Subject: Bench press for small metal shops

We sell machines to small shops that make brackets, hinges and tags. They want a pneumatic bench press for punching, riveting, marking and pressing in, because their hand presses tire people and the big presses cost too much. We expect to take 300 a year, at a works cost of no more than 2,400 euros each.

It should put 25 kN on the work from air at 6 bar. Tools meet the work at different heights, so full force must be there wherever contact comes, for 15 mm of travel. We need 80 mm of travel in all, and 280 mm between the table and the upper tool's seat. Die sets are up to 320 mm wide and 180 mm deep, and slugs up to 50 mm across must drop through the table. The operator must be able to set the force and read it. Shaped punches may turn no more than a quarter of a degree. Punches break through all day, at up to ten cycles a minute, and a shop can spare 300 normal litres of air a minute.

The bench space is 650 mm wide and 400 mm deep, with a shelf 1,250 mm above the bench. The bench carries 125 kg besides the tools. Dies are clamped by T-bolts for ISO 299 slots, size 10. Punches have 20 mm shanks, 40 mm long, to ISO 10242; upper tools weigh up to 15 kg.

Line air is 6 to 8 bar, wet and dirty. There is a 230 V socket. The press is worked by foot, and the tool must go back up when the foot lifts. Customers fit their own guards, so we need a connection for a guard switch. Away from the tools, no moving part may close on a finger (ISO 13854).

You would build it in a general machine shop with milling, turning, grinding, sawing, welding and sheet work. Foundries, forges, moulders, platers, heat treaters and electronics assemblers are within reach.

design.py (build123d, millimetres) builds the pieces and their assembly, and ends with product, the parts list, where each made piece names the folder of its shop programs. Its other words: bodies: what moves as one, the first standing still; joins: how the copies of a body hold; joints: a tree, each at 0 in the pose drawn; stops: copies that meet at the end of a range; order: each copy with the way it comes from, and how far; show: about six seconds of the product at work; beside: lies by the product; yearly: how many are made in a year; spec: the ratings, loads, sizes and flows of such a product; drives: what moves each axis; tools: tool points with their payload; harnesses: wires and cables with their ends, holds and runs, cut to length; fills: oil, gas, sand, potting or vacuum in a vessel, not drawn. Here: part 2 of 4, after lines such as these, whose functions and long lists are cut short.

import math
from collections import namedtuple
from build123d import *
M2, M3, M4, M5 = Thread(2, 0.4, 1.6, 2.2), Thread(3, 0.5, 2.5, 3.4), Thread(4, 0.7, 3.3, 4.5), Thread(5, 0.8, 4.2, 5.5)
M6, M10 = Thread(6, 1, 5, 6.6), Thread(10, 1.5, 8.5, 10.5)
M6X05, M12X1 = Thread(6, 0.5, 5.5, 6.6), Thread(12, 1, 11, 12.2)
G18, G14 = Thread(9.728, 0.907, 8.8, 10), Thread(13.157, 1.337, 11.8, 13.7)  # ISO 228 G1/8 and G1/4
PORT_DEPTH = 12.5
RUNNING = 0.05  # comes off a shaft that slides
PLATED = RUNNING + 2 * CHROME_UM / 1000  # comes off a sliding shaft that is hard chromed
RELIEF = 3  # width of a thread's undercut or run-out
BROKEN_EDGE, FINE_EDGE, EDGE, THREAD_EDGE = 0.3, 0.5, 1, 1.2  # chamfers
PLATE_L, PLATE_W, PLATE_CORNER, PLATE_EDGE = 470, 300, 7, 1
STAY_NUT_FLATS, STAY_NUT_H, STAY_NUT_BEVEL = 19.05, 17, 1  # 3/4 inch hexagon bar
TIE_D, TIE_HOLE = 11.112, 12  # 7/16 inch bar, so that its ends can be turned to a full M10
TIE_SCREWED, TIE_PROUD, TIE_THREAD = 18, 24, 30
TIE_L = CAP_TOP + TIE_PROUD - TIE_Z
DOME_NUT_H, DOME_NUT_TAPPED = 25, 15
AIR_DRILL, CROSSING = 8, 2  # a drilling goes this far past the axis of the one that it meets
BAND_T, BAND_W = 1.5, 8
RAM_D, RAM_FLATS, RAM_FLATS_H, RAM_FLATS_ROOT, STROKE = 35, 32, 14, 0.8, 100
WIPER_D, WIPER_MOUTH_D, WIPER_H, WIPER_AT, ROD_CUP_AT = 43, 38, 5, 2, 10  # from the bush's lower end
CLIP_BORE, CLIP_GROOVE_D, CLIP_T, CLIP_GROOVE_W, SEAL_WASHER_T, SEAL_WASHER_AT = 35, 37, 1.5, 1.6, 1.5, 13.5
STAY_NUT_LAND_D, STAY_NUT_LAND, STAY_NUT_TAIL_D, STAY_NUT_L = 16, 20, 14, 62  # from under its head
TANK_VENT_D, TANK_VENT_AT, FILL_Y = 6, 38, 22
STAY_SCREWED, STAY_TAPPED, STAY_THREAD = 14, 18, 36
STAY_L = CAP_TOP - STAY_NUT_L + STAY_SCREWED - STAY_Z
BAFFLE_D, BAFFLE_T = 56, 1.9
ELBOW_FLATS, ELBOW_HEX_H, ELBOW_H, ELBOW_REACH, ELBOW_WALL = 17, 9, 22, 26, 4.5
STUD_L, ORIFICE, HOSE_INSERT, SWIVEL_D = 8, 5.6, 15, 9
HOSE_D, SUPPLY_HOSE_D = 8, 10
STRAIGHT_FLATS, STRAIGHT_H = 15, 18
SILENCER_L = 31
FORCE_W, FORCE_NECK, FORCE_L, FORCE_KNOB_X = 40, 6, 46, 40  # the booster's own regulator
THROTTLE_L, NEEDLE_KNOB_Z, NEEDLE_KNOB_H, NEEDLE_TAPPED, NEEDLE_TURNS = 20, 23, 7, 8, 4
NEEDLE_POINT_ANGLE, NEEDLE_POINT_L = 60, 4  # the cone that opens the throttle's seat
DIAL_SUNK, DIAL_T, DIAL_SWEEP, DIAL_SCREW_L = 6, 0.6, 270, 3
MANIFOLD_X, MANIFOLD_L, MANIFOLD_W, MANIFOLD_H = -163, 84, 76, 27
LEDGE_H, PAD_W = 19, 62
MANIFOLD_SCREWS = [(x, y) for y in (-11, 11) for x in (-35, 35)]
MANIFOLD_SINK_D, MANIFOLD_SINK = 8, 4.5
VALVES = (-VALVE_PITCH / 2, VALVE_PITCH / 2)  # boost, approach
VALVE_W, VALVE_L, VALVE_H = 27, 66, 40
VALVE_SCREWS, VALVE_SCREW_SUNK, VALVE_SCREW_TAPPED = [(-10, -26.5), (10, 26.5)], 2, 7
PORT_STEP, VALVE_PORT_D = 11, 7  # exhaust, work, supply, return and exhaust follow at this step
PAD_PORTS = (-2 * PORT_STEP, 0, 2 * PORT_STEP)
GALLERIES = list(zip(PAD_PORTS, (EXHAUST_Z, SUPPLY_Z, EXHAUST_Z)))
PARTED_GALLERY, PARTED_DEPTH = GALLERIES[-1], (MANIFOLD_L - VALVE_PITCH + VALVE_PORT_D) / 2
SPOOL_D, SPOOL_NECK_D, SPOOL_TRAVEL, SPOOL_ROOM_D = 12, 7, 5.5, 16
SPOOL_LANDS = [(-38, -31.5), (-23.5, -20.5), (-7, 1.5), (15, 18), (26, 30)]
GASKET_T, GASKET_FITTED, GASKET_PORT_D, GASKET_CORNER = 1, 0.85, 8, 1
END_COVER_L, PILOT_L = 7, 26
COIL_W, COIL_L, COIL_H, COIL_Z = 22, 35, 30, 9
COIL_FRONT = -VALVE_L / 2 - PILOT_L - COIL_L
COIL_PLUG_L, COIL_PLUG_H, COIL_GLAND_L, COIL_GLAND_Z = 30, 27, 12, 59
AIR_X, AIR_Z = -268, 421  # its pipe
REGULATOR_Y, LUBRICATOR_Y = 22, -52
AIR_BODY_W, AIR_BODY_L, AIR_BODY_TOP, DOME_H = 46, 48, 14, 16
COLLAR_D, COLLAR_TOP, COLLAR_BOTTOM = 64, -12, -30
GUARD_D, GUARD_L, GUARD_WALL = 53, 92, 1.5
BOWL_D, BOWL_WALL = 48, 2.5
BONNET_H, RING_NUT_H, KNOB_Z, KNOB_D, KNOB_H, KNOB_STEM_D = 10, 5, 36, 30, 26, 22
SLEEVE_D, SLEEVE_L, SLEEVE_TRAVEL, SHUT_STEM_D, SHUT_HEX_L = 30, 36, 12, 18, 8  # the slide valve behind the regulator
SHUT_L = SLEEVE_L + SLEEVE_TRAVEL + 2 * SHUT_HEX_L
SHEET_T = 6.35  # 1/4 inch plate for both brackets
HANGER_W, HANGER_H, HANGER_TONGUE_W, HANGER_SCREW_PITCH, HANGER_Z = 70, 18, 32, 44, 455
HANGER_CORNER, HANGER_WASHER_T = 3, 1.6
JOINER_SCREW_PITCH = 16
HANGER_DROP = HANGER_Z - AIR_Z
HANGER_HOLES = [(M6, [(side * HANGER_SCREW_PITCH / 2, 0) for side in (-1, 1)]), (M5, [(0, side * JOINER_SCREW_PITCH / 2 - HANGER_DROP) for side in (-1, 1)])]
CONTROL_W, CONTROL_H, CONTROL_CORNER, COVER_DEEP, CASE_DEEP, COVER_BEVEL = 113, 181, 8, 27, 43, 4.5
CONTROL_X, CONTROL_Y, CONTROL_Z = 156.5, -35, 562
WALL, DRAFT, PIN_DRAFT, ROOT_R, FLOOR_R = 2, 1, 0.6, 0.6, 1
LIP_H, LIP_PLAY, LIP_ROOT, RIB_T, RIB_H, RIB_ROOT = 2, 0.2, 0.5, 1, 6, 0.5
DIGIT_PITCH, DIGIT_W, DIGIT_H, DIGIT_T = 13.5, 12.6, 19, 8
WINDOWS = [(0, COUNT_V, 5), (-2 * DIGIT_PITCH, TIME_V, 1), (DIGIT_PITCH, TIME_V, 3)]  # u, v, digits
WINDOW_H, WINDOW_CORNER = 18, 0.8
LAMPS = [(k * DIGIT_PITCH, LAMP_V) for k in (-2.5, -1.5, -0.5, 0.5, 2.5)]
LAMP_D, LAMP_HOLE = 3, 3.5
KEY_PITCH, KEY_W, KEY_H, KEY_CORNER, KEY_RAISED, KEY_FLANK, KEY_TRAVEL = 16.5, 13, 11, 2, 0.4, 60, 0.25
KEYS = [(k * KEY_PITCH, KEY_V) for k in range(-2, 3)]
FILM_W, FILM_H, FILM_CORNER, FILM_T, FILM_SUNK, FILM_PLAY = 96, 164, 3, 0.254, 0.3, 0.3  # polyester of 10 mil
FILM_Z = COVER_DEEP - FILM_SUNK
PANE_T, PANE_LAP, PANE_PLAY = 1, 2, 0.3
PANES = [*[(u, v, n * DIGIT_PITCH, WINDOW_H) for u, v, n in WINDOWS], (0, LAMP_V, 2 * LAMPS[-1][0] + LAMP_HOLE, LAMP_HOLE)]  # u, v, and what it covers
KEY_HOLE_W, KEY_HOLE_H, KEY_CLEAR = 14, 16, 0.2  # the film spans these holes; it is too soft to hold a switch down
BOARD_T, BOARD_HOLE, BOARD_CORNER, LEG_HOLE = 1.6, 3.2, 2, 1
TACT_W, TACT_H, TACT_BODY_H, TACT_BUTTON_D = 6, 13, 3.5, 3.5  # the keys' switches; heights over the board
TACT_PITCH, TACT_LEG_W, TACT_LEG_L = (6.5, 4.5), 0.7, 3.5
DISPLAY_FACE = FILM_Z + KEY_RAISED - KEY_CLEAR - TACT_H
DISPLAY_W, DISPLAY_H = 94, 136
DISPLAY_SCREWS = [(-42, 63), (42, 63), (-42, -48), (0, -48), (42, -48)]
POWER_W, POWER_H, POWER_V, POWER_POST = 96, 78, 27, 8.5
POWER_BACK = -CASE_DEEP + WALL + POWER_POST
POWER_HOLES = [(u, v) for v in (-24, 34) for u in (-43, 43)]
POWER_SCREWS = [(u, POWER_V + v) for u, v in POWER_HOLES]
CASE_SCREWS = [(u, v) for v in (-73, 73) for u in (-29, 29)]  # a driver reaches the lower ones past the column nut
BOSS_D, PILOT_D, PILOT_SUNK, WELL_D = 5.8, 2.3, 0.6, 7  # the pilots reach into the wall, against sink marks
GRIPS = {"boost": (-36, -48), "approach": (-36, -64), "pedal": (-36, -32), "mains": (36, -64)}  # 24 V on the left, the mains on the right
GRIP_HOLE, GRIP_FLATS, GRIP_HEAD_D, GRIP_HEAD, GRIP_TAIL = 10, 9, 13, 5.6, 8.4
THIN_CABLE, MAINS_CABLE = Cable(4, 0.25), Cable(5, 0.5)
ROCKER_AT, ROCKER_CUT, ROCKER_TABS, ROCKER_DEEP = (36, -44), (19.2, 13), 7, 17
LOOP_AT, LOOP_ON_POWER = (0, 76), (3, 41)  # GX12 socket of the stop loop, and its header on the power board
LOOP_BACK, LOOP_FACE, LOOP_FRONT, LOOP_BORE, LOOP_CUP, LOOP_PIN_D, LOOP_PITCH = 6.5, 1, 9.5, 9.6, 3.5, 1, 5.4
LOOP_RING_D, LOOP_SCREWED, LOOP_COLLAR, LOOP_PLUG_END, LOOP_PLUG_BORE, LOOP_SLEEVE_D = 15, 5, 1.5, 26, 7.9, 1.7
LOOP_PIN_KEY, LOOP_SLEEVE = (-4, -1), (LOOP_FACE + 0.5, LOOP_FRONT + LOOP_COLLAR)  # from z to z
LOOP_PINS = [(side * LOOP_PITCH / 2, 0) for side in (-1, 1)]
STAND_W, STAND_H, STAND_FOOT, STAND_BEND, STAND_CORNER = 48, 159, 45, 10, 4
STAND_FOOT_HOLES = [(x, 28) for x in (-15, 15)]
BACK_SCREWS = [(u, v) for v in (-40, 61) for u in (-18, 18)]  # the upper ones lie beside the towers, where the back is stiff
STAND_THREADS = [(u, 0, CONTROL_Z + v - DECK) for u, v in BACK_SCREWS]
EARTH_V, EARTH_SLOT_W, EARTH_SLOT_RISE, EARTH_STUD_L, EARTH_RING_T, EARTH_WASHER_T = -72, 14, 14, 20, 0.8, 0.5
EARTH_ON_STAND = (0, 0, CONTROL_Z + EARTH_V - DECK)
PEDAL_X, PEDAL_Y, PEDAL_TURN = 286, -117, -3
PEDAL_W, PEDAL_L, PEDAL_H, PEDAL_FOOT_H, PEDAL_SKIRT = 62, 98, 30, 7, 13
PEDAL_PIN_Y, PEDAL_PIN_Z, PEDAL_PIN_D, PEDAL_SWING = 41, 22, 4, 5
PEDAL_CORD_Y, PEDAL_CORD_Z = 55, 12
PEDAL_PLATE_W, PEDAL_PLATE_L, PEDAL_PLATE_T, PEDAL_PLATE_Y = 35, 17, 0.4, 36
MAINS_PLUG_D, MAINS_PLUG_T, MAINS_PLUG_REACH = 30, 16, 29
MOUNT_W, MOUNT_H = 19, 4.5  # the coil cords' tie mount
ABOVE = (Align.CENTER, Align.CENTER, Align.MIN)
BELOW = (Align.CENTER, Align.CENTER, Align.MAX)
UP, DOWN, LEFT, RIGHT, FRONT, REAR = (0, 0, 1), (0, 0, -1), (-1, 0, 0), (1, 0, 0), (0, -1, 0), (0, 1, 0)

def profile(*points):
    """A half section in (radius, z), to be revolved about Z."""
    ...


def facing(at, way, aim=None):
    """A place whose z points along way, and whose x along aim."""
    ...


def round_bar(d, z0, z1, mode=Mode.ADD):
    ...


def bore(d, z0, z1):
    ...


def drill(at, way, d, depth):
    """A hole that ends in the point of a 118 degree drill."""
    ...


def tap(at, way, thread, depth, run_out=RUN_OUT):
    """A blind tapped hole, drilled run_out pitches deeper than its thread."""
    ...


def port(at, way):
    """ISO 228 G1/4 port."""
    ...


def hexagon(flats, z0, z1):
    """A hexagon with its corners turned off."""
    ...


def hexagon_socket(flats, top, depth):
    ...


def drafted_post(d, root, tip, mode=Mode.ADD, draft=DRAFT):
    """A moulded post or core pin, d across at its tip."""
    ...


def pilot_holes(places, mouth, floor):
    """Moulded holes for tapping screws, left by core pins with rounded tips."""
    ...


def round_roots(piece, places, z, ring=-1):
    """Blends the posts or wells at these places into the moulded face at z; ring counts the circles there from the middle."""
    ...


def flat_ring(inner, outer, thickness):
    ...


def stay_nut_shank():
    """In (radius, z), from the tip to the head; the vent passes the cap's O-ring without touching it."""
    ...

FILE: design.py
def make_stay_nut():
    """Draws the reservoir's cap down, and lets the air in sideways, so that it doesn't churn the oil. z = 0 is under the head."""
    r, corner = STAY_NUT_FLATS / 2, STAY_NUT_FLATS / math.sqrt(3)
    with BuildPart() as nut:
        with BuildSketch():
            RegularPolygon(corner, 6)
        extrude(amount=STAY_NUT_H)
        revolve(profile((r - FINE_EDGE, STAY_NUT_H), (corner + FINE_EDGE, STAY_NUT_H), (corner + FINE_EDGE, STAY_NUT_H - STAY_NUT_BEVEL)), Axis.Z, mode=Mode.SUBTRACT)
        revolve(profile((0, -STAY_NUT_L), *stay_nut_shank(), (0, 0)), Axis.Z)
        bore(M10.core, -STAY_NUT_L, STAY_NUT_H)
        bore(M10.d, -STAY_NUT_L, STAY_TAPPED - STAY_NUT_L)
        port((0, 0, STAY_NUT_H), DOWN)
        with Locations(facing((0, 0, -TANK_VENT_AT), REAR)):
            bore(TANK_VENT_D, -r, r)
    return nut.part


def threaded_rod(length, thread_length):
    with BuildPart() as rod:
        round_bar(M10.d, 0, length)
        chamfer(rod.edges().filter_by(GeomType.CIRCLE), EDGE)
        round_bar(TIE_D, thread_length + RELIEF, length - thread_length - RELIEF)
    return rod.part


def make_tie_rod():
    return threaded_rod(TIE_L, TIE_THREAD)


def make_stay_rod():
    """Draws the reservoir's cap onto its barrel"""
    return threaded_rod(STAY_L, STAY_THREAD)


def make_baffle():
    """Breaks the jet of returning oil"""
    return flat_ring(M10.clear, BAFFLE_D, BAFFLE_T)


# ---- Manifold and brackets


def make_manifold():
    """The rear gallery vents the pistons' undersides. It is parted between the valves, so that the throttle slows the booster alone, and the air under the ram is never trapped."""
    with BuildPart() as manifold:
        Box(MANIFOLD_L, MANIFOLD_W, LEDGE_H, align=ABOVE)
        Box(MANIFOLD_L, PAD_W, MANIFOLD_H, align=ABOVE)
        for y, z in GALLERIES:
            for side in (-1, 1):
                mouth, inward = (side * MANIFOLD_L / 2, y, z), (-side, 0, 0)
                port(mouth, inward)
                drill(mouth, inward, G14.core, PARTED_DEPTH if (y, z) == PARTED_GALLERY else MANIFOLD_L / 2)
            for x in VALVES:
                drill((x, y, MANIFOLD_H), DOWN, VALVE_PORT_D, MANIFOLD_H - z)
        for x in VALVES:
            for dx, y in VALVE_SCREWS:
                tap((x + dx, y, MANIFOLD_H), DOWN, M3, VALVE_SCREW_TAPPED)
        with Locations(*[(x, y, MANIFOLD_H) for x, y in MANIFOLD_SCREWS]):
            CounterBoreHole(M4.clear / 2, MANIFOLD_SINK_D / 2, MANIFOLD_SINK)
    return manifold.part


def make_valve_gasket():
    with BuildPart() as gasket:
        with BuildSketch():
            RectangleRounded(VALVE_W, PAD_W, GASKET_CORNER)
            with Locations(*[(0, y) for y in PAD_PORTS]):
                Circle(GASKET_PORT_D / 2, mode=Mode.SUBTRACT)
            with Locations(*VALVE_SCREWS):
                Circle(M3.clear / 2, mode=Mode.SUBTRACT)
        extrude(amount=GASKET_T)
    return gasket.part


def make_air_set_hanger():
    """A flat T; the origin lies between the two screws into the top plate."""
    with BuildPart() as hanger:
        with BuildSketch() as blank:
            Rectangle(HANGER_W, HANGER_H)
            Rectangle(HANGER_TONGUE_W, HANGER_DROP + JOINER_SCREW_PITCH, align=(Align.CENTER, Align.MAX))
            fillet(blank.vertices(), HANGER_CORNER)
            for thread, places in HANGER_HOLES:
                with Locations(*places):
                    Circle(thread.clear / 2, mode=Mode.SUBTRACT)
        extrude(amount=SHEET_T)
    return hanger.part


def make_controller_stand():
    """An angle behind the controller, which also takes the earth to the frame; the origin lies at its heel"""
    with BuildPart() as stand:
        with BuildSketch(Plane.YZ) as section:
            Polygon((0, 0), (STAND_FOOT, 0), (STAND_FOOT, SHEET_T), (SHEET_T, SHEET_T), (SHEET_T, STAND_H), (0, STAND_H), align=None)
            fillet(section.vertices().sort_by_distance((0, 0))[1], STAND_BEND)
            fillet(section.vertices().sort_by_distance((0, 0))[0], STAND_BEND + SHEET_T)
        extrude(amount=STAND_W / 2, both=True)
        fillet(stand.edges().filter_by(Axis.Y).group_by(Axis.Z)[-1] + stand.edges().filter_by(Axis.Z).group_by(Axis.Y)[-1], STAND_CORNER)
        with Locations(*STAND_FOOT_HOLES):
            bore(M5.clear, 0, SHEET_T)
        with Locations(*[facing(at, REAR) for at in [*STAND_THREADS, EARTH_ON_STAND]]):
            bore(M4.d, 0, SHEET_T)
    return stand.part


# ---- Controller; z = 0 is the seam between case and cover


def case_outline(inset, z=0):
    with BuildSketch(Plane.XY.offset(z)) as outline:
        RectangleRounded(CONTROL_W - 2 * inset, CONTROL_H - 2 * inset, CONTROL_CORNER - inset)
    return outline.sketch


def boss_ribs(piece, face, way):
    """Ribs that stand on a face and tie the cover screws' posts to the end walls"""
    wall = CONTROL_H / 2 - WALL
    with BuildSketch(Plane.XY.offset(face + way * RIB_H)) as crests:
        with Locations(*[(u, (v + math.copysign(wall, v)) / 2) for u, v in CASE_SCREWS]):
            Rectangle(RIB_T, wall - CASE_SCREWS[-1][1])
    extrude(crests.sketch, -way * (RIB_H + PILOT_SUNK), taper=-PIN_DRAFT)
    fillet(piece.edges(Select.NEW), RIB_ROOT)


def light_openings():
    with BuildSketch() as openings:
        for u, v, digits in WINDOWS:
            with Locations((u, v)):
                RectangleRounded(digits * DIGIT_PITCH, WINDOW_H, WINDOW_CORNER)
        with Locations(*LAMPS):
            Circle(LAMP_HOLE / 2)
    return openings.sketch


def make_controller_cover():
    """The face film lies in its recess, over the panes and the keys' holes, and seals them all."""
    inside = FILM_Z - WALL
    with BuildPart() as shell:
        extrude(case_outline(0), COVER_DEEP, taper=DRAFT)
        chamfer(shell.edges().group_by(Axis.Z)[-1], COVER_BEVEL)
    with BuildPart() as room:
        extrude(case_outline(WALL), inside, taper=DRAFT)
        chamfer(room.edges().group_by(Axis.Z)[-1], COVER_BEVEL - 0.6 * WALL - FILM_SUNK)
        fillet(room.edges().filter_by(Plane.XY).filter_by_position(Axis.Z, WALL, COVER_DEEP), WALL)
    with BuildPart() as rebate:
        extrude(case_outline((WALL - LIP_PLAY) / 2), LIP_H + LIP_PLAY)
        fillet(rebate.edges().group_by(Axis.Z)[-1], LIP_ROOT)
    with BuildPart() as seats:
        with BuildSketch(Plane.XY.offset(FILM_Z)):
            for u, v, width, height in PANES:
                with Locations((u, v)):
                    RectangleRounded(width + 2 * (PANE_LAP + PANE_PLAY), height + 2 * (PANE_LAP + PANE_PLAY), WINDOW_CORNER + PANE_PLAY)
        extrude(amount=-PANE_T)
        fillet(seats.edges().group_by(Axis.Z)[0], PANE_PLAY)
        with BuildSketch(Plane.XY.offset(FILM_Z)):
            RectangleRounded(FILM_W + 2 * FILM_PLAY, FILM_H + 2 * FILM_PLAY, FILM_CORNER + FILM_PLAY)
        extrude(amount=FILM_SUNK)
    with BuildPart() as cover:
        add(shell.part)
        add([room.part, rebate.part, seats.part], mode=Mode.SUBTRACT)
        chamfer(cover.faces().sort_by(Axis.Z)[0].inner_wires()[0].edges(), LIP_PLAY)
        with Locations(*CASE_SCREWS, *DISPLAY_SCREWS):
            drafted_post(BOSS_D, inside + PILOT_SUNK, DISPLAY_FACE)
        round_roots(cover, CASE_SCREWS + DISPLAY_SCREWS, inside)
        boss_ribs(cover, inside, -1)
        add(shell.part, mode=Mode.INTERSECT)
        pilot_holes(CASE_SCREWS + DISPLAY_SCREWS, DISPLAY_FACE, inside + PILOT_SUNK)
        with BuildSketch(Plane.XY.offset(inside)):
            add(light_openings())
            with Locations(*KEYS):
                RectangleRounded(KEY_HOLE_W, KEY_HOLE_H, KEY_CORNER)
        extrude(amount=WALL, mode=Mode.SUBTRACT)
    return cover.part


def case_wells():
    """The towers in which the screws that hold the cover are sunk."""
    with BuildPart() as wells:
        with Locations(*CASE_SCREWS):
            drafted_post(WELL_D + 1.5 * WALL, WALL / 2 - CASE_DEEP, 0)
    return wells.part


def make_controller_case():
    floor = WALL - CASE_DEEP
    with BuildPart() as room:
        extrude(case_outline(WALL), floor, taper=DRAFT)
        fillet(room.edges().group_by(Axis.Z)[0], FLOOR_R)
    with BuildPart() as case:
        extrude(case_outline(0), -CASE_DEEP, taper=DRAFT)
        fillet(case.edges().group_by(Axis.Z)[0], FLOOR_R + WALL)
        extrude(case_outline((WALL + LIP_PLAY) / 2), LIP_H)
        fillet(case.faces().filter_by(Plane.XY).sort_by(Axis.Z)[1].inner_wires()[0].edges(), LIP_ROOT)
        extrude(case_outline(WALL), LIP_H, mode=Mode.SUBTRACT)
        add(room.part, mode=Mode.SUBTRACT)
        add(case_wells())
        with Locations(*POWER_SCREWS):
            drafted_post(BOSS_D, floor - PILOT_SUNK, POWER_BACK)
        pilot_holes(POWER_SCREWS, POWER_BACK, floor - PILOT_SUNK)
        round_roots(case, CASE_SCREWS + POWER_SCREWS, floor)
        boss_ribs(case, floor, 1)
        with Locations(*CASE_SCREWS):
            drafted_post(BOARD_HOLE + 2 * WALL, 0, DISPLAY_FACE)
            drafted_post(WELL_D, -CASE_DEEP, -WALL, Mode.SUBTRACT)
            drafted_post(BOARD_HOLE, DISPLAY_FACE, -WALL, Mode.SUBTRACT, PIN_DRAFT)
        round_roots(case, CASE_SCREWS, -WALL)
        round_roots(case, CASE_SCREWS, 0, ring=0)
        with BuildSketch(Plane.XY.offset(floor)):
            with Locations(*GRIPS.values()):
                Circle(GRIP_HOLE / 2)
                with GridLocations(0, GRIP_FLATS + 1, 1, 2):
                    Rectangle(GRIP_HOLE, 1, mode=Mode.SUBTRACT)
            with Locations(ROCKER_AT):
                Rectangle(*ROCKER_CUT)
            with Locations(*BACK_SCREWS):
                Circle(M4.clear / 2)
            with Locations((0, EARTH_V + EARTH_SLOT_RISE / 2)):  # the earth's ring lies on the stand itself
                SlotCenterToCenter(EARTH_SLOT_RISE, EARTH_SLOT_W, rotation=90)
            with Locations(LOOP_AT):
                Circle(M12X1.clear / 2)
        extrude(amount=-WALL, mode=Mode.SUBTRACT)
    return case.part


def window(width, height):
    """A red pane, which laps what it covers."""
    with BuildPart() as pane:
        with BuildSketch():
            RectangleRounded(width + 2 * PANE_LAP, height + 2 * PANE_LAP, WINDOW_CORNER)
        extrude(amount=PANE_T)
    return pane.part


def make_count_window():
    return window(*PANES[0][2:])


def make_mode_window():
    return window(*PANES[1][2:])


def make_time_window():
    return window(*PANES[2][2:])


def make_lamp_window():
    return window(*PANES[3][2:])


def key_pads(z):
    """The keys as they are embossed out of a face at z."""
    with BuildPart() as pads:
        with BuildSketch(Plane.XY.offset(z)):
            with Locations(*KEYS):
                RectangleRounded(KEY_W, KEY_H, KEY_CORNER)
        extrude(amount=KEY_RAISED, taper=KEY_FLANK)
    return pads.part


def make_face_film():
    """Self-adhesive polyester; a finger presses each switch through its embossed key."""
    with BuildPart() as film:
        with BuildSketch():
            RectangleRounded(FILM_W, FILM_H, FILM_CORNER)
            add(light_openings(), mode=Mode.SUBTRACT)
        extrude(amount=FILM_T)
        add(key_pads(FILM_T))
        add(key_pads(0), mode=Mode.SUBTRACT)
    return film.part


def bare_board(width, height, holes):
    with BuildPart() as board:
        with BuildSketch():
            RectangleRounded(width, height, BOARD_CORNER)
            with Locations(*holes):
                Circle(BOARD_HOLE / 2, mode=Mode.SUBTRACT)
        extrude(amount=BOARD_T)
    return board.part


def make_display_board():
    """Microcontroller, digits, lamps and keys"""
    with BuildPart() as board:
        add(bare_board(DISPLAY_W, DISPLAY_H, DISPLAY_SCREWS))
        with Locations(*KEYS), GridLocations(*TACT_PITCH, 2, 2):
            bore(LEG_HOLE, 0, BOARD_T)
    return board.part


def make_power_board():
    """Fuse, 24 V supply, 5 V regulator, two relays and the terminals"""
    return bare_board(POWER_W, POWER_H, POWER_HOLES)


# ---- Bought: fasteners

SOCKET_HEADS = {3: (5.5, 2.5), 4: (7, 3), 5: (8.5, 4), 6: (10, 5), 10: (16, 8), 14: (21, 12), 16: (24, 14)}  # ISO 4762: head, key
NUT_M4, NUT_M10, THIN_NUT_M30, PANEL_NUT = (7, 3.2), (16, 8.4), (46, 15), (14, 2)  # across flats, height


def make_cap_screw(thread, length):
    head, key = SOCKET_HEADS[thread.d]
    with BuildPart() as screw:
        round_bar(head, 0, thread.d)
        chamfer(screw.edges().group_by(Axis.Z)[-1], thread.d / 10)
        round_bar(thread.d, -length, 0)
        chamfer(screw.edges().group_by(Axis.Z)[0], min(0.6, thread.pitch * 0.7))
        hexagon_socket(key, thread.d, 0.55 * thread.d)
    return screw.part


def make_countersunk_screw(thread, length, head, key):
    with BuildPart() as screw:
        round_bar(thread.d, -length, 0)
        chamfer(screw.edges().group_by(Axis.Z)[0], thread.d / 10)
        Cone(thread.d / 2, head / 2, (head - thread.d) / 2, align=BELOW)
        hexagon_socket(key, 0, 0.4 * thread.d)
    return screw.part


def make_set_screw(thread, length):
    with BuildPart() as screw:
        round_bar(thread.d, -length, 0)
        chamfer(screw.edges().group_by(Axis.Z)[0], thread.d / 10)
        hexagon_socket(thread.d / 2, 0, 0.4 * thread.d)
    return screw.part


def make_pan_screw(d, length, head, height, point=0.0):
    with BuildPart() as screw:
        round_bar(head, 0, height)
        fillet(screw.edges().group_by(Axis.Z)[-1], height / 2)
        tip = (0.3, point) if point else (0.4 * d, 0.12 * d)
        revolve(profile((0, -length), (tip[0], -length), (d / 2, tip[1] - length), (d / 2, 0), (0, 0)), Axis.Z)
        with Locations((0, 0, height)):
            for turn in (0, 90):
                Box(head / 2, d / 5, height / 2, rotation=(0, 0, turn), align=BELOW, mode=Mode.SUBTRACT)
    return screw.part


def make_clinch_stud():
    """Its head is pressed flush into the sheet."""
    with BuildPart() as stud:
        round_bar(M4.d, 0, EARTH_STUD_L)
        chamfer(stud.edges().group_by(Axis.Z)[-1], FINE_EDGE)
    return stud.part


def make_nut(thread, flats, height):
    with BuildPart() as nut:
        hexagon(flats, 0, height)
        bore(thread.d, 0, height)
    return nut.part


def make_dome_nut():
    flats, height = NUT_M10
    with BuildPart() as nut:
        round_bar(flats - 0.8, 0, DOME_NUT_H)
        fillet(nut.edges().group_by(Axis.Z)[-1], flats / 2 - 1)
        hexagon(flats, 0, height + 1)
        bore(M10.d, 0, DOME_NUT_TAPPED)
    return nut.part


def split_ring(inner, outer, thickness, gap):
    with BuildPart() as ring:
        add(flat_ring(inner, outer, thickness))
        with Locations(Location((outer / 2, 0, thickness / 2), (30, 0, 0))):
            Box(outer / 2, gap, 4 * thickness, mode=Mode.SUBTRACT)  # scarf cut
    return ring.part


def make_toothed_washer():
    with BuildPart() as washer:
        with BuildSketch():
            Circle(4)
            Circle(2.15, mode=Mode.SUBTRACT)
            with PolarLocations(4, 8):
                Rectangle(2, 1.2, mode=Mode.SUBTRACT)
        extrude(amount=EARTH_WASHER_T)
    return washer.part


def make_circlip():
    r = CLIP_GROOVE_D / 2
    with BuildPart() as clip:
        with BuildSketch():
            Circle(r)
            with Locations((0, -0.7)):
                Circle(r - 2.7, mode=Mode.SUBTRACT)
            with PolarLocations(r - 2.9, 2, -112, 88):  # lugs for the pliers
                Circle(2.6)
                Circle(1.25, mode=Mode.SUBTRACT)
            Rectangle(6.8, 2 * r, align=(Align.CENTER, Align.MAX), mode=Mode.SUBTRACT)
        extrude(amount=CLIP_T)
    return clip.part


# ---- Bought: seals


def make_o_ring(inner, cord):
    with BuildPart() as ring:
        Torus((inner + cord) / 2, cord / 2)
    return ring.part


def make_u_cup(inner, outer, height):
    """The heel lies on z = 0; the lips open to +z and are drawn free, standing into what they press on."""
    half = [(0.5, 0.55), (0.38, 1), (0.06, 1), (-0.13, 0.85), (0.02, 0.4), (0.02, 0.06), (0.07, 0)]
    section = half + [(1 - across, up) for across, up in half[:0:-1]]
    with BuildPart() as cup:
        revolve(profile(*[((inner + across * (outer - inner)) / 2, up * height) for across, up in section]), Axis.Z)
    return cup.part


def make_wiper():
    r = (RAM_D - PLATED) / 2
    with BuildPart() as wiper:
        revolve(profile((r, -1.5), (r + 0.8, -1.5), (r + 1.4, 0), (WIPER_D / 2, 0), (WIPER_D / 2, WIPER_H), (r + 0.6, WIPER_H), (r + 0.6, 1), (r, -0.5)), Axis.Z)
    return wiper.part


def make_wear_band(barrel_bore):
    return split_ring(barrel_bore - 2 * BAND_T, barrel_bore - RUNNING, BAND_W - 0.1, gap=2)


def make_bonded_ring(seal):
    return flat_ring(seal.web, seal.d, seal.t)


def make_bonded_lip(seal):
    r, web = seal.bore / 2, seal.web / 2 - 0.01
    under = [(r, 0.3 * seal.t), (r + (web - r) / 4, -seal.lip), ((r + web) / 2, -seal.lip), (web, 0)]
    with BuildPart() as lip:
        revolve(profile(*under, *[(x, seal.t - z) for x, z in reversed(under)]), Axis.Z)
    return lip.part


# ---- Bought: fittings and gauges; z = 0 is the face that seats, the thread points to -z


def pipe_stud(thread=G14, length=STUD_L):
    r = thread.d / 2
    revolve(profile((0, -length), (r - 0.7, -length), (r, 0.7 - length), (r, 0), (0, 0)), Axis.Z)


def make_screw_plug():
    with BuildPart() as plug:
        round_bar(18, 0, 3)
        chamfer(plug.edges().group_by(Axis.Z)[-1], 0.5)
        pipe_stud(length=12)
        hexagon_socket(6, 3, 7)
    return plug.part


def make_elbow_stud():
    with BuildPart() as stud:
        hexagon(ELBOW_FLATS, 0, ELBOW_HEX_H)
        pipe_stud()
        round_bar(SWIVEL_D, 0, ELBOW_HEX_H + 4)  # the body swivels on this
        bore(ORIFICE, -STUD_L, ELBOW_H)
    return stud.part


def make_elbow_body(hose):
    d = hose + 2 * ELBOW_WALL
    with BuildPart() as body:
        with Locations(facing((0, 0, ELBOW_H), RIGHT)):
            round_bar(d, -d / 2, ELBOW_REACH - 3)
        fillet(body.edges().filter_by(GeomType.CIRCLE).sort_by(Axis.X)[0], d / 3)
        round_bar(d - 1.5, ELBOW_HEX_H, ELBOW_H)
        with Locations(facing((0, 0, ELBOW_H), RIGHT)):
            round_bar(hose + 3, 0, ELBOW_REACH)
            round_bar(d - 1, ELBOW_REACH - 1.5, ELBOW_REACH)  # release collar
            bore(hose + 0.1, ELBOW_REACH - HOSE_INSERT, ELBOW_REACH)
            bore(ORIFICE + 0.2, -ORIFICE / 2 - 0.5, ELBOW_REACH)
        bore(SWIVEL_D, ELBOW_HEX_H, ELBOW_HEX_H + 4)
        bore(ORIFICE, ELBOW_HEX_H, ELBOW_H)
    return body.part


def make_straight_fitting():
    with BuildPart() as fitting:
        hexagon(STRAIGHT_FLATS, 0, 8)
        pipe_stud()
        round_bar(STRAIGHT_FLATS - 1, 0, STRAIGHT_H - 4)
        bore(HOSE_D + 3, STRAIGHT_H - 9, STRAIGHT_H)
        bore(HOSE_D + 0.1, STRAIGHT_H - HOSE_INSERT, STRAIGHT_H)
        bore(ORIFICE, -STUD_L, STRAIGHT_H)
    return fitting.part


def make_release_collar():
    with BuildPart() as collar:
        round_bar(HOSE_D + 3, STRAIGHT_H - 8, STRAIGHT_H)
        round_bar(STRAIGHT_FLATS - 1, STRAIGHT_H - 2.5, STRAIGHT_H)
        bore(HOSE_D + 0.1, 0, STRAIGHT_H)
    return collar.part


def make_silencer():
    with BuildPart() as silencer:
        revolve(profile((0, 0), (6.5, 0), (6.5, 8), (4.8, SILENCER_L), (0, SILENCER_L)), Axis.Z)
        fillet(silencer.edges().filter_by(GeomType.CIRCLE).group_by(Axis.Z)[-1], 1.5)
        hexagon(14, 0, 6)
        pipe_stud()
        bore(ORIFICE, -STUD_L, SILENCER_L - 3)  # the air leaves through the porous wall
    return silencer.part


def make_throttle_body():
    """The air passes the needle's seat, and leaves through the porous sleeve"""
    with BuildPart() as body:
        round_bar(13, 0, THROTTLE_L)
        chamfer(body.edges().group_by(Axis.Z)[-1], EDGE)
        hexagon(14, 0, 6)
        pipe_stud()
        bore(ORIFICE, -STUD_L, 0)
        bore(AIR_DRILL, 0, THROTTLE_L - NEEDLE_TAPPED)
        bore(M6X05.d, 0, THROTTLE_L)
    return body.part


def make_throttle_needle():
    """It has its body's origin, and seats after NEEDLE_TURNS; a friction ring in its thread keeps the setting"""
    lift = NEEDLE_TURNS * M6X05.pitch
    tip_z = lift - NEEDLE_POINT_L
    tip_r = ORIFICE / 2 - NEEDLE_POINT_L * math.tan(math.radians(NEEDLE_POINT_ANGLE / 2))
    with BuildPart() as needle:
        revolve(profile((0, tip_z), (tip_r, tip_z), (ORIFICE / 2, lift), (0, lift)), Axis.Z)
        round_bar(M6X05.d, lift, NEEDLE_KNOB_Z)
        with BuildSketch(Plane.XY.offset(NEEDLE_KNOB_Z)):
            Circle(6)
            with PolarLocations(6.2, 20):
                Circle(0.6, mode=Mode.SUBTRACT)
        extrude(amount=NEEDLE_KNOB_H)
    return needle.part


def make_gauge_case(gauge):
    front = gauge.neck + gauge.depth
    with BuildPart() as case:
        round_bar(gauge.d - 4, gauge.neck, front)
        fillet(case.edges().group_by(Axis.Z)[0], 3)
        round_bar(gauge.d, front - 7, front)  # bezel
        fillet(case.edges().group_by(Axis.Z)[-1], 2)
        bore(gauge.d * 0.86, front - DIAL_SUNK, front)
        Box(14, 14, gauge.neck, align=ABOVE)  # spanner square
        pipe_stud(gauge.thread, 10)
        bore(2.5, -10, gauge.neck)
        round_bar(1.5, gauge.neck + 1, front - DIAL_SUNK + 2.5)  # the pointer's arbor
        for x, y in gauge.screws:
            tap((x, y, front - DIAL_SUNK), DOWN, M2, DIAL_SCREW_L + 1)
    return case.part


def make_gauge_dial(gauge):
    face = gauge.neck + gauge.depth - DIAL_SUNK + DIAL_T
    with BuildPart() as dial:
        round_bar(gauge.d * 0.86, face - DIAL_T, face)
        bore(3, face - DIAL_T, face)
        for x, y in gauge.screws:
            drill((x, y, face), DOWN, M2.clear, DIAL_T)
        with BuildSketch(Plane.XY.offset(face)):
            for count, length, width in ((51, 0.03, 0.3), (6, 0.07, 0.7)):
                with PolarLocations(gauge.d * (0.4 - length / 2), count, 90 - DIAL_SWEEP / 2, DIAL_SWEEP, endpoint=True):
                    Rectangle(gauge.d * length, width)
        extrude(amount=-0.3, mode=Mode.SUBTRACT)
    return dial.part


def make_gauge_pointer(gauge):
    d = gauge.d
    with BuildPart() as pointer:
        with BuildSketch(Plane.XY.offset(gauge.neck + gauge.depth - DIAL_SUNK + 1.5)):
            Circle(d * 0.04)
            with Locations(Rot(Z=DIAL_SWEEP / 2)):
                Polygon((-d * 0.02, -d * 0.13), (d * 0.02, -d * 0.13), (d * 0.006, d * 0.37), (-d * 0.006, d * 0.37), align=None)
                with Locations((0, -d * 0.13)):
                    Circle(d * 0.04)
            Circle(0.77, mode=Mode.SUBTRACT)
        extrude(amount=0.6)
    return pointer.part


def make_gauge_glass(gauge):
    with BuildPart() as glass:
        round_bar(gauge.d * 0.86, gauge.neck + gauge.depth - 2.5, gauge.neck + gauge.depth - 1)
    return glass.part


# ---- Bought: 5/2 valve; the origin is the middle of its pad, the coil lies toward -y

SPOOL_AXIS = facing((0, 0, VALVE_H / 2), REAR)


def make_valve_body():
    with BuildPart() as body:
        Box(VALVE_W, VALVE_L, VALVE_H, align=ABOVE)
        fillet(body.edges().filter_by(Axis.Y).group_by(Axis.Z)[-1], 0.4)
        with Locations(SPOOL_AXIS):
            bore(SPOOL_D, -VALVE_L, VALVE_L)
            for k in range(-2, 3):
                bore(SPOOL_ROOM_D, k * PORT_STEP - VALVE_PORT_D / 2 - 0.1, k * PORT_STEP + VALVE_PORT_D / 2 + 0.1)
        with Locations(*[(0, y) for y in PAD_PORTS]):
            bore(VALVE_PORT_D, 0, VALVE_H / 2)
        with Locations((0, -PORT_STEP), (0, PORT_STEP)):
            bore(VALVE_PORT_D, VALVE_H / 2, VALVE_H)
            bore(G14.d, VALVE_H - STUD_L - 2, VALVE_H)
        with Locations(*VALVE_SCREWS):
            bore(M3.clear, 0, VALVE_H)
            bore(6, VALVE_H - VALVE_SCREW_SUNK, VALVE_H)
    return body.part


def make_valve_spool():
    with BuildPart() as spool:
        with Locations(SPOOL_AXIS):
            round_bar(SPOOL_NECK_D, SPOOL_LANDS[0][0], SPOOL_LANDS[-1][1])
            for land in SPOOL_LANDS:
                round_bar(SPOOL_D - 0.03, *land)
    return spool.part


def make_valve_end_cover():
    with BuildPart() as cover:
        with Locations((0, (VALVE_L + END_COVER_L) / 2, VALVE_H / 2)):
            Box(VALVE_W - 0.6, END_COVER_L, VALVE_H - 1)
        fillet(cover.edges().filter_by(Axis.Y), 2)
        with Locations(SPOOL_AXIS):
            bore(SPOOL_D, 0, SPOOL_LANDS[-1][1] + SPOOL_TRAVEL)
    return cover.part


def make_valve_solenoid():
    """Pilot block, coil and the coil's nut."""
    pilot_y = -(VALVE_L + PILOT_L) / 2
    with BuildPart() as solenoid:
        with Locations((0, pilot_y, VALVE_H / 2)):
            Box(VALVE_W - 0.6, PILOT_L, VALVE_H - 0.5)
        with Locations((0, COIL_FRONT + COIL_L / 2, COIL_Z)):
            Box(COIL_W, COIL_L, COIL_H, align=ABOVE)
        fillet(solenoid.edges().filter_by(Axis.Y), 1.5)
        with BuildSketch(Plane((0, COIL_FRONT, COIL_Z + COIL_H / 2 - 2), z_dir=FRONT)):
            Circle(10)
            with PolarLocations(10.4, 16):
                Circle(1, mode=Mode.SUBTRACT)
            Circle(4, mode=Mode.SUBTRACT)
            Circle(3.5)
        extrude(amount=8)
        with Locations((0, pilot_y)):
            round_bar(6, VALVE_H / 2, VALVE_H + 1.5)  # button that switches it by hand
        with Locations(SPOOL_AXIS):
            bore(SPOOL_D, SPOOL_LANDS[0][0], 0)
    return solenoid.part


def make_coil_plug():
    seat = COIL_Z + COIL_H
    with BuildPart() as plug:
        with Locations((0, COIL_FRONT + COIL_PLUG_L / 2, seat)):
            Box(COIL_W, COIL_PLUG_L, COIL_PLUG_H, align=ABOVE)
        fillet(plug.edges().filter_by_position(Axis.Z, seat + 1, seat + COIL_PLUG_H), 3)
        with Locations((0, COIL_FRONT + COIL_PLUG_L / 2, seat + COIL_PLUG_H)):
            round_bar(5.5, 0, 2)  # its screw
        with Locations(facing((0, COIL_FRONT + COIL_PLUG_L, COIL_GLAND_Z), REAR)):
            round_bar(13, -4, 4)
            round_bar(17, 3, COIL_GLAND_L)
            bore(THIN_CABLE.d + 0.2, 0, COIL_GLAND_L)
    return plug.part


def make_coil_lamp():
    with BuildPart() as lamp:
        with Locations(facing((0, COIL_FRONT, COIL_Z + COIL_H + 6), FRONT)):
            round_bar(7, 0, 2)
        fillet(lamp.edges().filter_by(GeomType.CIRCLE).sort_by(Axis.Y)[0], 1.5)
    return lamp.part


# ---- Bought: air service unit; each origin lies on the pipe, and the air runs toward -y


def air_body():
    """The casting of the filter-regulator or the lubricator, with the collar for its bowl."""
    with BuildPart() as body:
        round_bar(COLLAR_D, COLLAR_BOTTOM, COLLAR_TOP)
        fillet(body.edges().filter_by(GeomType.CIRCLE), 1.5)
        with BuildSketch(Plane.XY.offset(COLLAR_TOP)) as outline:
            Rectangle(AIR_BODY_W, AIR_BODY_L)
            chamfer(outline.vertices(), 9)
        extrude(amount=AIR_BODY_TOP - COLLAR_TOP)
        chamfer(body.edges().group_by(Axis.Z)[-1], 1.5)
    return body.part


def make_regulator_body():
    with BuildPart() as body:
        add(air_body())
        with Locations((0, 0, AIR_BODY_TOP)):
            Cone(AIR_BODY_W / 2 - 2, KNOB_D / 2 + 3, BONNET_H, align=ABOVE)
        round_bar(KNOB_D + 1, AIR_BODY_TOP, KNOB_Z)
        round_bar(KNOB_STEM_D, KNOB_Z, KNOB_Z + KNOB_H - 4)
        with Locations(facing((0, AIR_BODY_L / 2, 0), FRONT)):  # inlet, and down into the bowl
            bore(G14.d, 0, 15)
        with Locations((0, AIR_BODY_L / 4 + 0.5)):
            bore(AIR_DRILL, COLLAR_BOTTOM, 0)
        bore(AIR_DRILL + 1, COLLAR_BOTTOM, 5)  # up from the filter, and out
        with Locations(facing((0, 0, 0), FRONT)):
            bore(AIR_DRILL, 0, AIR_BODY_L)
        with Locations(facing((-AIR_BODY_W / 2, 0, 0), RIGHT)):
            bore(G18.d, 0, 11)
            bore(3, 0, AIR_BODY_W / 2)
    return body.part


def make_lubricator_body():
    with BuildPart() as body:
        add(air_body())
        with Locations((13, 9)):
            round_bar(10, AIR_BODY_TOP, AIR_BODY_TOP + 7)  # filler screw
        with Locations(facing((0, -AIR_BODY_L / 2, 0), REAR)):
            bore(G14.d, 0, PORT_DEPTH)
            bore(AIR_DRILL, 0, AIR_BODY_L)
    return body.part


def make_air_set_joiner():
    gap, back = REGULATOR_Y - LUBRICATOR_Y - AIR_BODY_L, -PLATE_L / 2 - SHEET_T - AIR_X
    with BuildPart() as joiner:
        Box(28, gap, 2 * -COLLAR_TOP - 1)
        Box(back, 9, JOINER_SCREW_PITCH + 12, align=(Align.MIN, Align.CENTER, Align.CENTER))
        with Locations(facing((0, 0, 0), REAR)):
            bore(AIR_DRILL, -gap, gap)
        with Locations(*[facing((back, 0, side * JOINER_SCREW_PITCH / 2), LEFT) for side in (-1, 1)]):
            bore(M5.d, 0, 12)
    return joiner.part

def cup(d, depth, wall, corner):
    """Open at z = 0, and hanging below it."""
    with BuildPart() as shell:
        round_bar(d, -depth, 0)
        fillet(shell.edges().group_by(Axis.Z)[0], corner)
        offset(amount=-wall, openings=shell.faces().sort_by(Axis.Z)[-1])
    return shell.part


def make_bowl():
    return cup(BOWL_D, GUARD_L - GUARD_WALL, BOWL_WALL, 10)


def make_bowl_guard():
    with BuildPart() as guard:
        add(cup(GUARD_D, GUARD_L, GUARD_WALL, 7))
        for angle in range(0, 360, 30):
            length = 80 if angle % 180 == 90 else 38
            with BuildSketch(Plane.YZ.rotated((0, 0, angle))):
                with Locations((0, 10 - GUARD_L + length / 2)):
                    RectangleRounded(6.5, length, 1.5)
            extrude(amount=GUARD_D, mode=Mode.SUBTRACT)
        bore(16, -GUARD_L, 0)
    return guard.part


def make_guard_latch():
    with BuildPart() as latch:
        with Locations((-GUARD_D / 2, 0)):
            Box(7, 12, 25, align=BELOW)
        fillet(latch.edges().group_by(Axis.X)[0], 1.5)
        bore(GUARD_D, -GUARD_L, 0)
    return latch.part


def make_filter_element():
    with BuildPart() as element:
        round_bar(16, -40, 0)
        round_bar(34, -43, -40)  # keeps the water in the bowl quiet
        bore(11, -38, 0)
        with Locations((0, 0, -20)):
            for turn in (0, 90):
                Box(20, 5.5, 28, rotation=(0, 0, turn), mode=Mode.SUBTRACT)  # the pores are drawn as slots
    return element.part


def make_drain_cock():
    with BuildPart() as cock:
        round_bar(13, -8, 0)
        round_bar(7, -18, -8)
        chamfer(cock.edges().group_by(Axis.Z)[0], 1)
    return cock.part


def make_sight_dome():
    with BuildPart() as dome:
        round_bar(18, 0, DOME_H)
        fillet(dome.edges().group_by(Axis.Z)[-1], 3)
        bore(12, 0, DOME_H - 4)
    return dome.part


def make_drip_screw():
    with BuildPart() as screw:
        round_bar(11, 0, 4)
        with Locations((0, 0, 4)):
            Box(11, 1.2, 3, mode=Mode.SUBTRACT)
    return screw.part


def make_regulator_knob():
    with BuildPart() as knob:
        round_bar(KNOB_D, 0, KNOB_H)
        fillet(knob.edges().group_by(Axis.Z)[-1], 2)
        with PolarLocations(KNOB_D / 2 + 0.6, 18):
            bore(3, 4, KNOB_H)
        bore(KNOB_STEM_D + 0.2, 0, KNOB_H - 3)
    return knob.part


def make_shut_off_stem():
    """Its bore is parted in the middle; the sleeve bridges the two cross holes, or opens the inner one to the room."""
    middle = SHUT_HEX_L + SLEEVE_L / 2
    with BuildPart() as stem:
        round_bar(SHUT_STEM_D - 0.03, 0, SHUT_L)
        pipe_stud()
        hexagon(22, 0, SHUT_HEX_L)
        hexagon(22, SHUT_L - SHUT_HEX_L, SHUT_L)
        bore(AIR_DRILL, -STUD_L, middle - 2)
        bore(AIR_DRILL, middle + 2, SHUT_L)
        bore(G14.d, SHUT_L - STUD_L - 2, SHUT_L)
        with Locations(*[facing((0, 0, middle + side * SLEEVE_TRAVEL / 2), RIGHT) for side in (-1, 1)]):
            bore(ORIFICE, -SHUT_STEM_D, SHUT_STEM_D)
    return stem.part


def make_shut_off_sleeve():
    with BuildPart() as sleeve:
        round_bar(SLEEVE_D, 0, SLEEVE_L)
        chamfer(sleeve.edges().filter_by(GeomType.CIRCLE), 2)
        bore(SHUT_STEM_D, 0, SLEEVE_L)
        bore(SLEEVE_D - 4, SLEEVE_L / 2 - 10, SLEEVE_L / 2 + 10)
    return sleeve.part


def make_force_regulator():
    """Sets the booster's air, and is drawn open; z = 0 is the face that seats, the knob points to +x"""
    with BuildPart() as body:
        with Locations((0, 0, FORCE_NECK)):
            Box(FORCE_W, FORCE_W, FORCE_L - FORCE_NECK, align=ABOVE)
        chamfer(body.edges(), EDGE)
        hexagon(ELBOW_FLATS, 0, FORCE_NECK + 1)
        pipe_stud()
        with Locations(facing((0, 0, (FORCE_NECK + FORCE_L) / 2), RIGHT)):
            round_bar(KNOB_D + 1, 0, FORCE_KNOB_X)
            round_bar(KNOB_STEM_D, FORCE_KNOB_X, FORCE_KNOB_X + KNOB_H - 4)
        bore(AIR_DRILL, -STUD_L, FORCE_L)
        bore(G14.d, FORCE_L - STUD_L - 2, FORCE_L)
    return body.part


def make_coupler_plug():
    """Takes the quick coupler of the shop's air line"""
    with BuildPart() as plug:
        hexagon(14, 0, 6)
        pipe_stud()
        revolve(profile((0, 6), (6, 6), (6, 11), (4.8, 12), (4.8, 15), (6, 16), (6, 18), (5, 19), (5, 24), (0, 24)), Axis.Z)
        bore(7.2, -STUD_L, 24)
    return plug.part


# ---- Bought: electric parts


def make_digit():
    with BuildPart() as digit:
        Box(DIGIT_W, DIGIT_H, DIGIT_T, align=ABOVE)
        with BuildSketch(Plane.XY.offset(DIGIT_T)):
            with GridLocations(0, 6.4, 1, 3):
                SlotOverall(5.2, 1.3)
            with GridLocations(6.8, 6.4, 2, 2):
                SlotOverall(5.2, 1.3, rotation=90)
        extrude(amount=-0.3, mode=Mode.SUBTRACT)
    return digit.part


def make_lamp():
    with BuildPart() as lamp:
        round_bar(LAMP_D, 0, FILM_Z - PANE_T - PANE_PLAY - DISPLAY_FACE)
        fillet(lamp.edges().group_by(Axis.Z)[-1], 1.2)
        round_bar(4.5, 0, 6.5)  # its spacer
    return lamp.part


def make_tact_switch_body():
    root, inner, outer = TACT_W / 2 - 0.3, TACT_PITCH[0] / 2 - 0.15, TACT_PITCH[0] / 2 + 0.15
    with BuildPart() as body:
        Box(TACT_W, TACT_W, TACT_BODY_H - 0.4, align=ABOVE)
        Box(TACT_W - 0.3, TACT_W - 0.3, TACT_BODY_H, align=ABOVE)  # the steel cover
        with GridLocations(0.75 * TACT_W, 0.75 * TACT_W, 2, 2):
            round_bar(0.8, 0, TACT_BODY_H + 0.2)  # the pegs that rivet it on
        bore(TACT_BUTTON_D + 0.2, TACT_BODY_H - 1.3, TACT_BODY_H)
        with BuildSketch(*[Plane.XZ.offset(side * TACT_PITCH[1] / 2) for side in (-1, 1)]):
            Polygon((root, 1), (inner, 1), (inner, -TACT_LEG_L), (outer, -TACT_LEG_L), (outer, 1.3), (root, 1.3), align=None)
            mirror(about=Plane.YZ)
        extrude(amount=TACT_LEG_W / 2, both=True)
    return body.part


def make_tact_switch_button():
    with BuildPart() as button:
        round_bar(TACT_BUTTON_D, TACT_BODY_H - 0.8, TACT_H)
        chamfer(button.edges().group_by(Axis.Z)[-1], 0.15)
    return button.part


def make_loop_socket():
    """Takes the stop loop; z = 0 is the flange's seat on the inside of the wall"""
    with BuildPart() as shell:
        round_bar(M12X1.d, -LOOP_BACK, LOOP_FRONT)
        chamfer(shell.edges().group_by(Axis.Z)[-1], 0.4)
        round_bar(LOOP_RING_D, -2, 0)
        bore(LOOP_BORE, -LOOP_BACK, LOOP_FRONT)
    return shell.part


def loop_insert(d, span, seats):
    """An insulator from z to z, with the contacts' seats from z to z."""
    with BuildPart() as insert:
        round_bar(d, *span)
        with Locations(*LOOP_PINS):
            bore(LOOP_PIN_D, *span)
            bore(LOOP_SLEEVE_D, *seats)
    return insert.part


def make_loop_pins():
    with BuildPart() as pins:
        with Locations(*LOOP_PINS):
            round_bar(LOOP_PIN_D, -LOOP_BACK - LOOP_CUP, LOOP_FRONT - 2)
            round_bar(LOOP_SLEEVE_D, *LOOP_PIN_KEY)
        chamfer(pins.edges().group_by(Axis.Z)[-1], 0.2)
    return pins.part


def make_shorting_plug():
    """Closes the stop loop while no guard is connected; it has its socket's origin"""
    neck = LOOP_FRONT + 3.7
    with BuildPart() as plug:
        round_bar(LOOP_RING_D - 2, neck, LOOP_PLUG_END)
        fillet(plug.edges().group_by(Axis.Z)[-1], 2)
        round_bar(LOOP_BORE - 0.3, LOOP_FACE, neck)
        round_bar(LOOP_BORE + 1, LOOP_FRONT, LOOP_FRONT + LOOP_COLLAR)  # the ring bears on this
        bore(LOOP_PLUG_BORE, 0, LOOP_PLUG_END - 3)
    return plug.part


def make_shorting_ring():
    with BuildPart() as ring:
        with BuildSketch(Plane.XY.offset(LOOP_FRONT - LOOP_SCREWED)):
            Circle(LOOP_RING_D / 2)
            Circle(LOOP_BORE / 2, mode=Mode.SUBTRACT)
            with PolarLocations(LOOP_RING_D / 2, 30):
                Rectangle(0.7, 0.8, mode=Mode.SUBTRACT)
        extrude(amount=LOOP_SCREWED + LOOP_COLLAR + 2)
        bore(M12X1.d, 0, LOOP_FRONT + LOOP_COLLAR)
    return ring.part


def make_shorting_link():
    with BuildPart() as link:
        with BuildSketch(Plane.XY.offset(LOOP_FRONT + LOOP_COLLAR)):
            SlotCenterToCenter(LOOP_PITCH, LOOP_SLEEVE_D)
        extrude(amount=1)
        with Locations(*LOOP_PINS):
            round_bar(LOOP_SLEEVE_D, *LOOP_SLEEVE)
            bore(LOOP_PIN_D, 0, LOOP_FRONT)
    return link.part


def make_rocker_switch():
    with BuildPart() as switch:
        Box(21, 15, 2, align=ABOVE)
        Box(19, 12.7, 11, align=BELOW)
        with GridLocations(ROCKER_TABS, 0, 2, 1):
            Box(0.8, 4.8, ROCKER_DEEP, align=BELOW)
        with BuildSketch(Plane.XZ):
            Polygon((-8, 2), (8, 2), (8, 5), (0, 3), (-8, 2.6), align=None)
        extrude(amount=5, both=True)
    return switch.part


def make_cord_grip(cable):
    """z = 0 is the head's seat on the outside of the wall."""
    r = GRIP_HOLE / 2
    with BuildPart() as grip:
        revolve(profile((0, -GRIP_TAIL), (r - 0.9, -GRIP_TAIL), (r + 0.5, -WALL - 0.1), (r - 0.1, -WALL - 0.1), (r - 0.1, 0), (0, 0)), Axis.Z)
        Box(2 * GRIP_HOLE, GRIP_FLATS - 0.2, 2 * GRIP_TAIL, mode=Mode.INTERSECT)
        with BuildSketch():
            Circle(GRIP_HEAD_D / 2)
            Rectangle(GRIP_HEAD_D, GRIP_FLATS + 2.4, mode=Mode.INTERSECT)
        extrude(amount=GRIP_HEAD)
        fillet(grip.edges().group_by(Axis.Z)[-1], 0.8)
        bore(cable.d, -GRIP_TAIL, GRIP_HEAD)
        for y, z in ((0.5, -GRIP_TAIL), (-0.5, -0.35 * GRIP_TAIL), (0.5, 0.4 * GRIP_HEAD)):
            with Locations((0, y)):
                bore(cable.d, z, z + 0.4 * GRIP_TAIL)  # the ridges between these bend and grip the cord
        Box(2 * GRIP_HOLE, 0.3, GRIP_TAIL, align=BELOW, mode=Mode.SUBTRACT)
        Box(GRIP_HEAD_D, 0.3, GRIP_HEAD, align=(Align.MAX, Align.CENTER, Align.MIN), mode=Mode.SUBTRACT)
    return grip.part


def make_tie_mount():
    with BuildPart() as mount:
        with BuildSketch():
            RectangleRounded(MOUNT_W, MOUNT_W, 2)
        extrude(amount=1.5)
        Box(9, 5, MOUNT_H, align=ABOVE)
        with Locations((0, 0, 1.5)):
            Box(6, 5, 2, align=ABOVE, mode=Mode.SUBTRACT)  # under the bridge
    return mount.part


def make_pedal_base():
    tilt = math.radians(PEDAL_SWING)
    nose = PEDAL_L / 2 - 3
    under_treadle = (PEDAL_H - WALL - PEDAL_PIN_Z) / math.cos(tilt)
    top = PEDAL_PIN_Z + under_treadle - (PEDAL_PIN_Y + nose) * math.tan(tilt)  # the pressed treadle lands on it
    with BuildPart() as base:
        with GridLocations(PEDAL_W - 18, PEDAL_L - 20, 2, 2):
            Cone(5, 6.5, PEDAL_FOOT_H, align=ABOVE)
        with BuildSketch(Plane.XY.offset(PEDAL_FOOT_H)):
            RectangleRounded(PEDAL_W - 4.5, 2 * nose, 3)
        extrude(amount=top - PEDAL_FOOT_H)
        with Locations((0, PEDAL_PIN_Y, PEDAL_FOOT_H)):
            Box(PEDAL_W - 4.5, 7, PEDAL_PIN_Z + 3.5 - PEDAL_FOOT_H, align=ABOVE)
        with Locations(facing((0, PEDAL_PIN_Y, PEDAL_PIN_Z), RIGHT)):
            round_bar(PEDAL_PIN_D, -PEDAL_W / 2, PEDAL_W / 2)
        with Locations(facing((0, nose, PEDAL_CORD_Z), REAR)):
            round_bar(8, -2, PEDAL_CORD_Y - nose)
            bore(THIN_CABLE.d + 0.2, 0, PEDAL_CORD_Y - nose)
    return base.part


def make_pedal_treadle():
    with BuildPart() as treadle:
        with BuildSketch(Plane.XY.offset(PEDAL_H)):
            RectangleRounded(PEDAL_W, PEDAL_L, 4)
        extrude(amount=-PEDAL_SKIRT)
        fillet(treadle.edges().group_by(Axis.Z)[-1], 2)
        with Locations((0, WALL, PEDAL_H - WALL)):
            Box(PEDAL_W - 2 * WALL, PEDAL_L, PEDAL_SKIRT, align=BELOW, mode=Mode.SUBTRACT)
        with Locations(facing((0, PEDAL_PIN_Y, PEDAL_PIN_Z), RIGHT)):
            bore(PEDAL_PIN_D + 0.2, -PEDAL_W, PEDAL_W)
    return treadle.part


def make_pedal_tread():
    with BuildPart() as tread:
        with BuildSketch(Plane.XY.offset(PEDAL_H)):
            with Locations((0, -11)):
                RectangleRounded(PEDAL_W - 8, PEDAL_L - 34, 2)
        extrude(amount=1.2)
    return tread.part


def make_pedal_plate():
    with BuildPart() as plate:
        with BuildSketch(Plane.XY.offset(PEDAL_H)):
            with Locations((0, PEDAL_PLATE_Y)):
                RectangleRounded(PEDAL_PLATE_W, PEDAL_PLATE_L, 1)
        extrude(amount=PEDAL_PLATE_T)
    return plate.part


def make_mains_plug():
    """An angled plug: the pins point to +y, the cord leaves toward -x."""
    with BuildPart() as plug:
        with Locations(facing((0, 0, 0), REAR)):
            round_bar(MAINS_PLUG_D, -MAINS_PLUG_T / 2, MAINS_PLUG_T / 2)
        fillet(plug.edges().filter_by(GeomType.CIRCLE).sort_by(Axis.Y)[0], 4)
        with Locations(facing((0, 0, 0), LEFT)):
            Cone(6.5, 3.5, MAINS_PLUG_REACH, align=ABOVE)
    return plug.part


def make_plug_pin():
    with BuildPart() as pin:
        Box(1.5, 17, 6.3, align=(Align.CENTER, Align.MIN, Align.CENTER))
        chamfer(pin.edges().filter_by(Axis.X).group_by(Axis.Y)[-1], 1.5)
    return pin.part


# ---- Places

FLIP = Rot(X=180)
CONTROL = facing((CONTROL_X, CONTROL_Y, CONTROL_Z), FRONT, RIGHT)
PEDAL = Pos(PEDAL_X, PEDAL_Y) * Rot(Z=PEDAL_TURN)
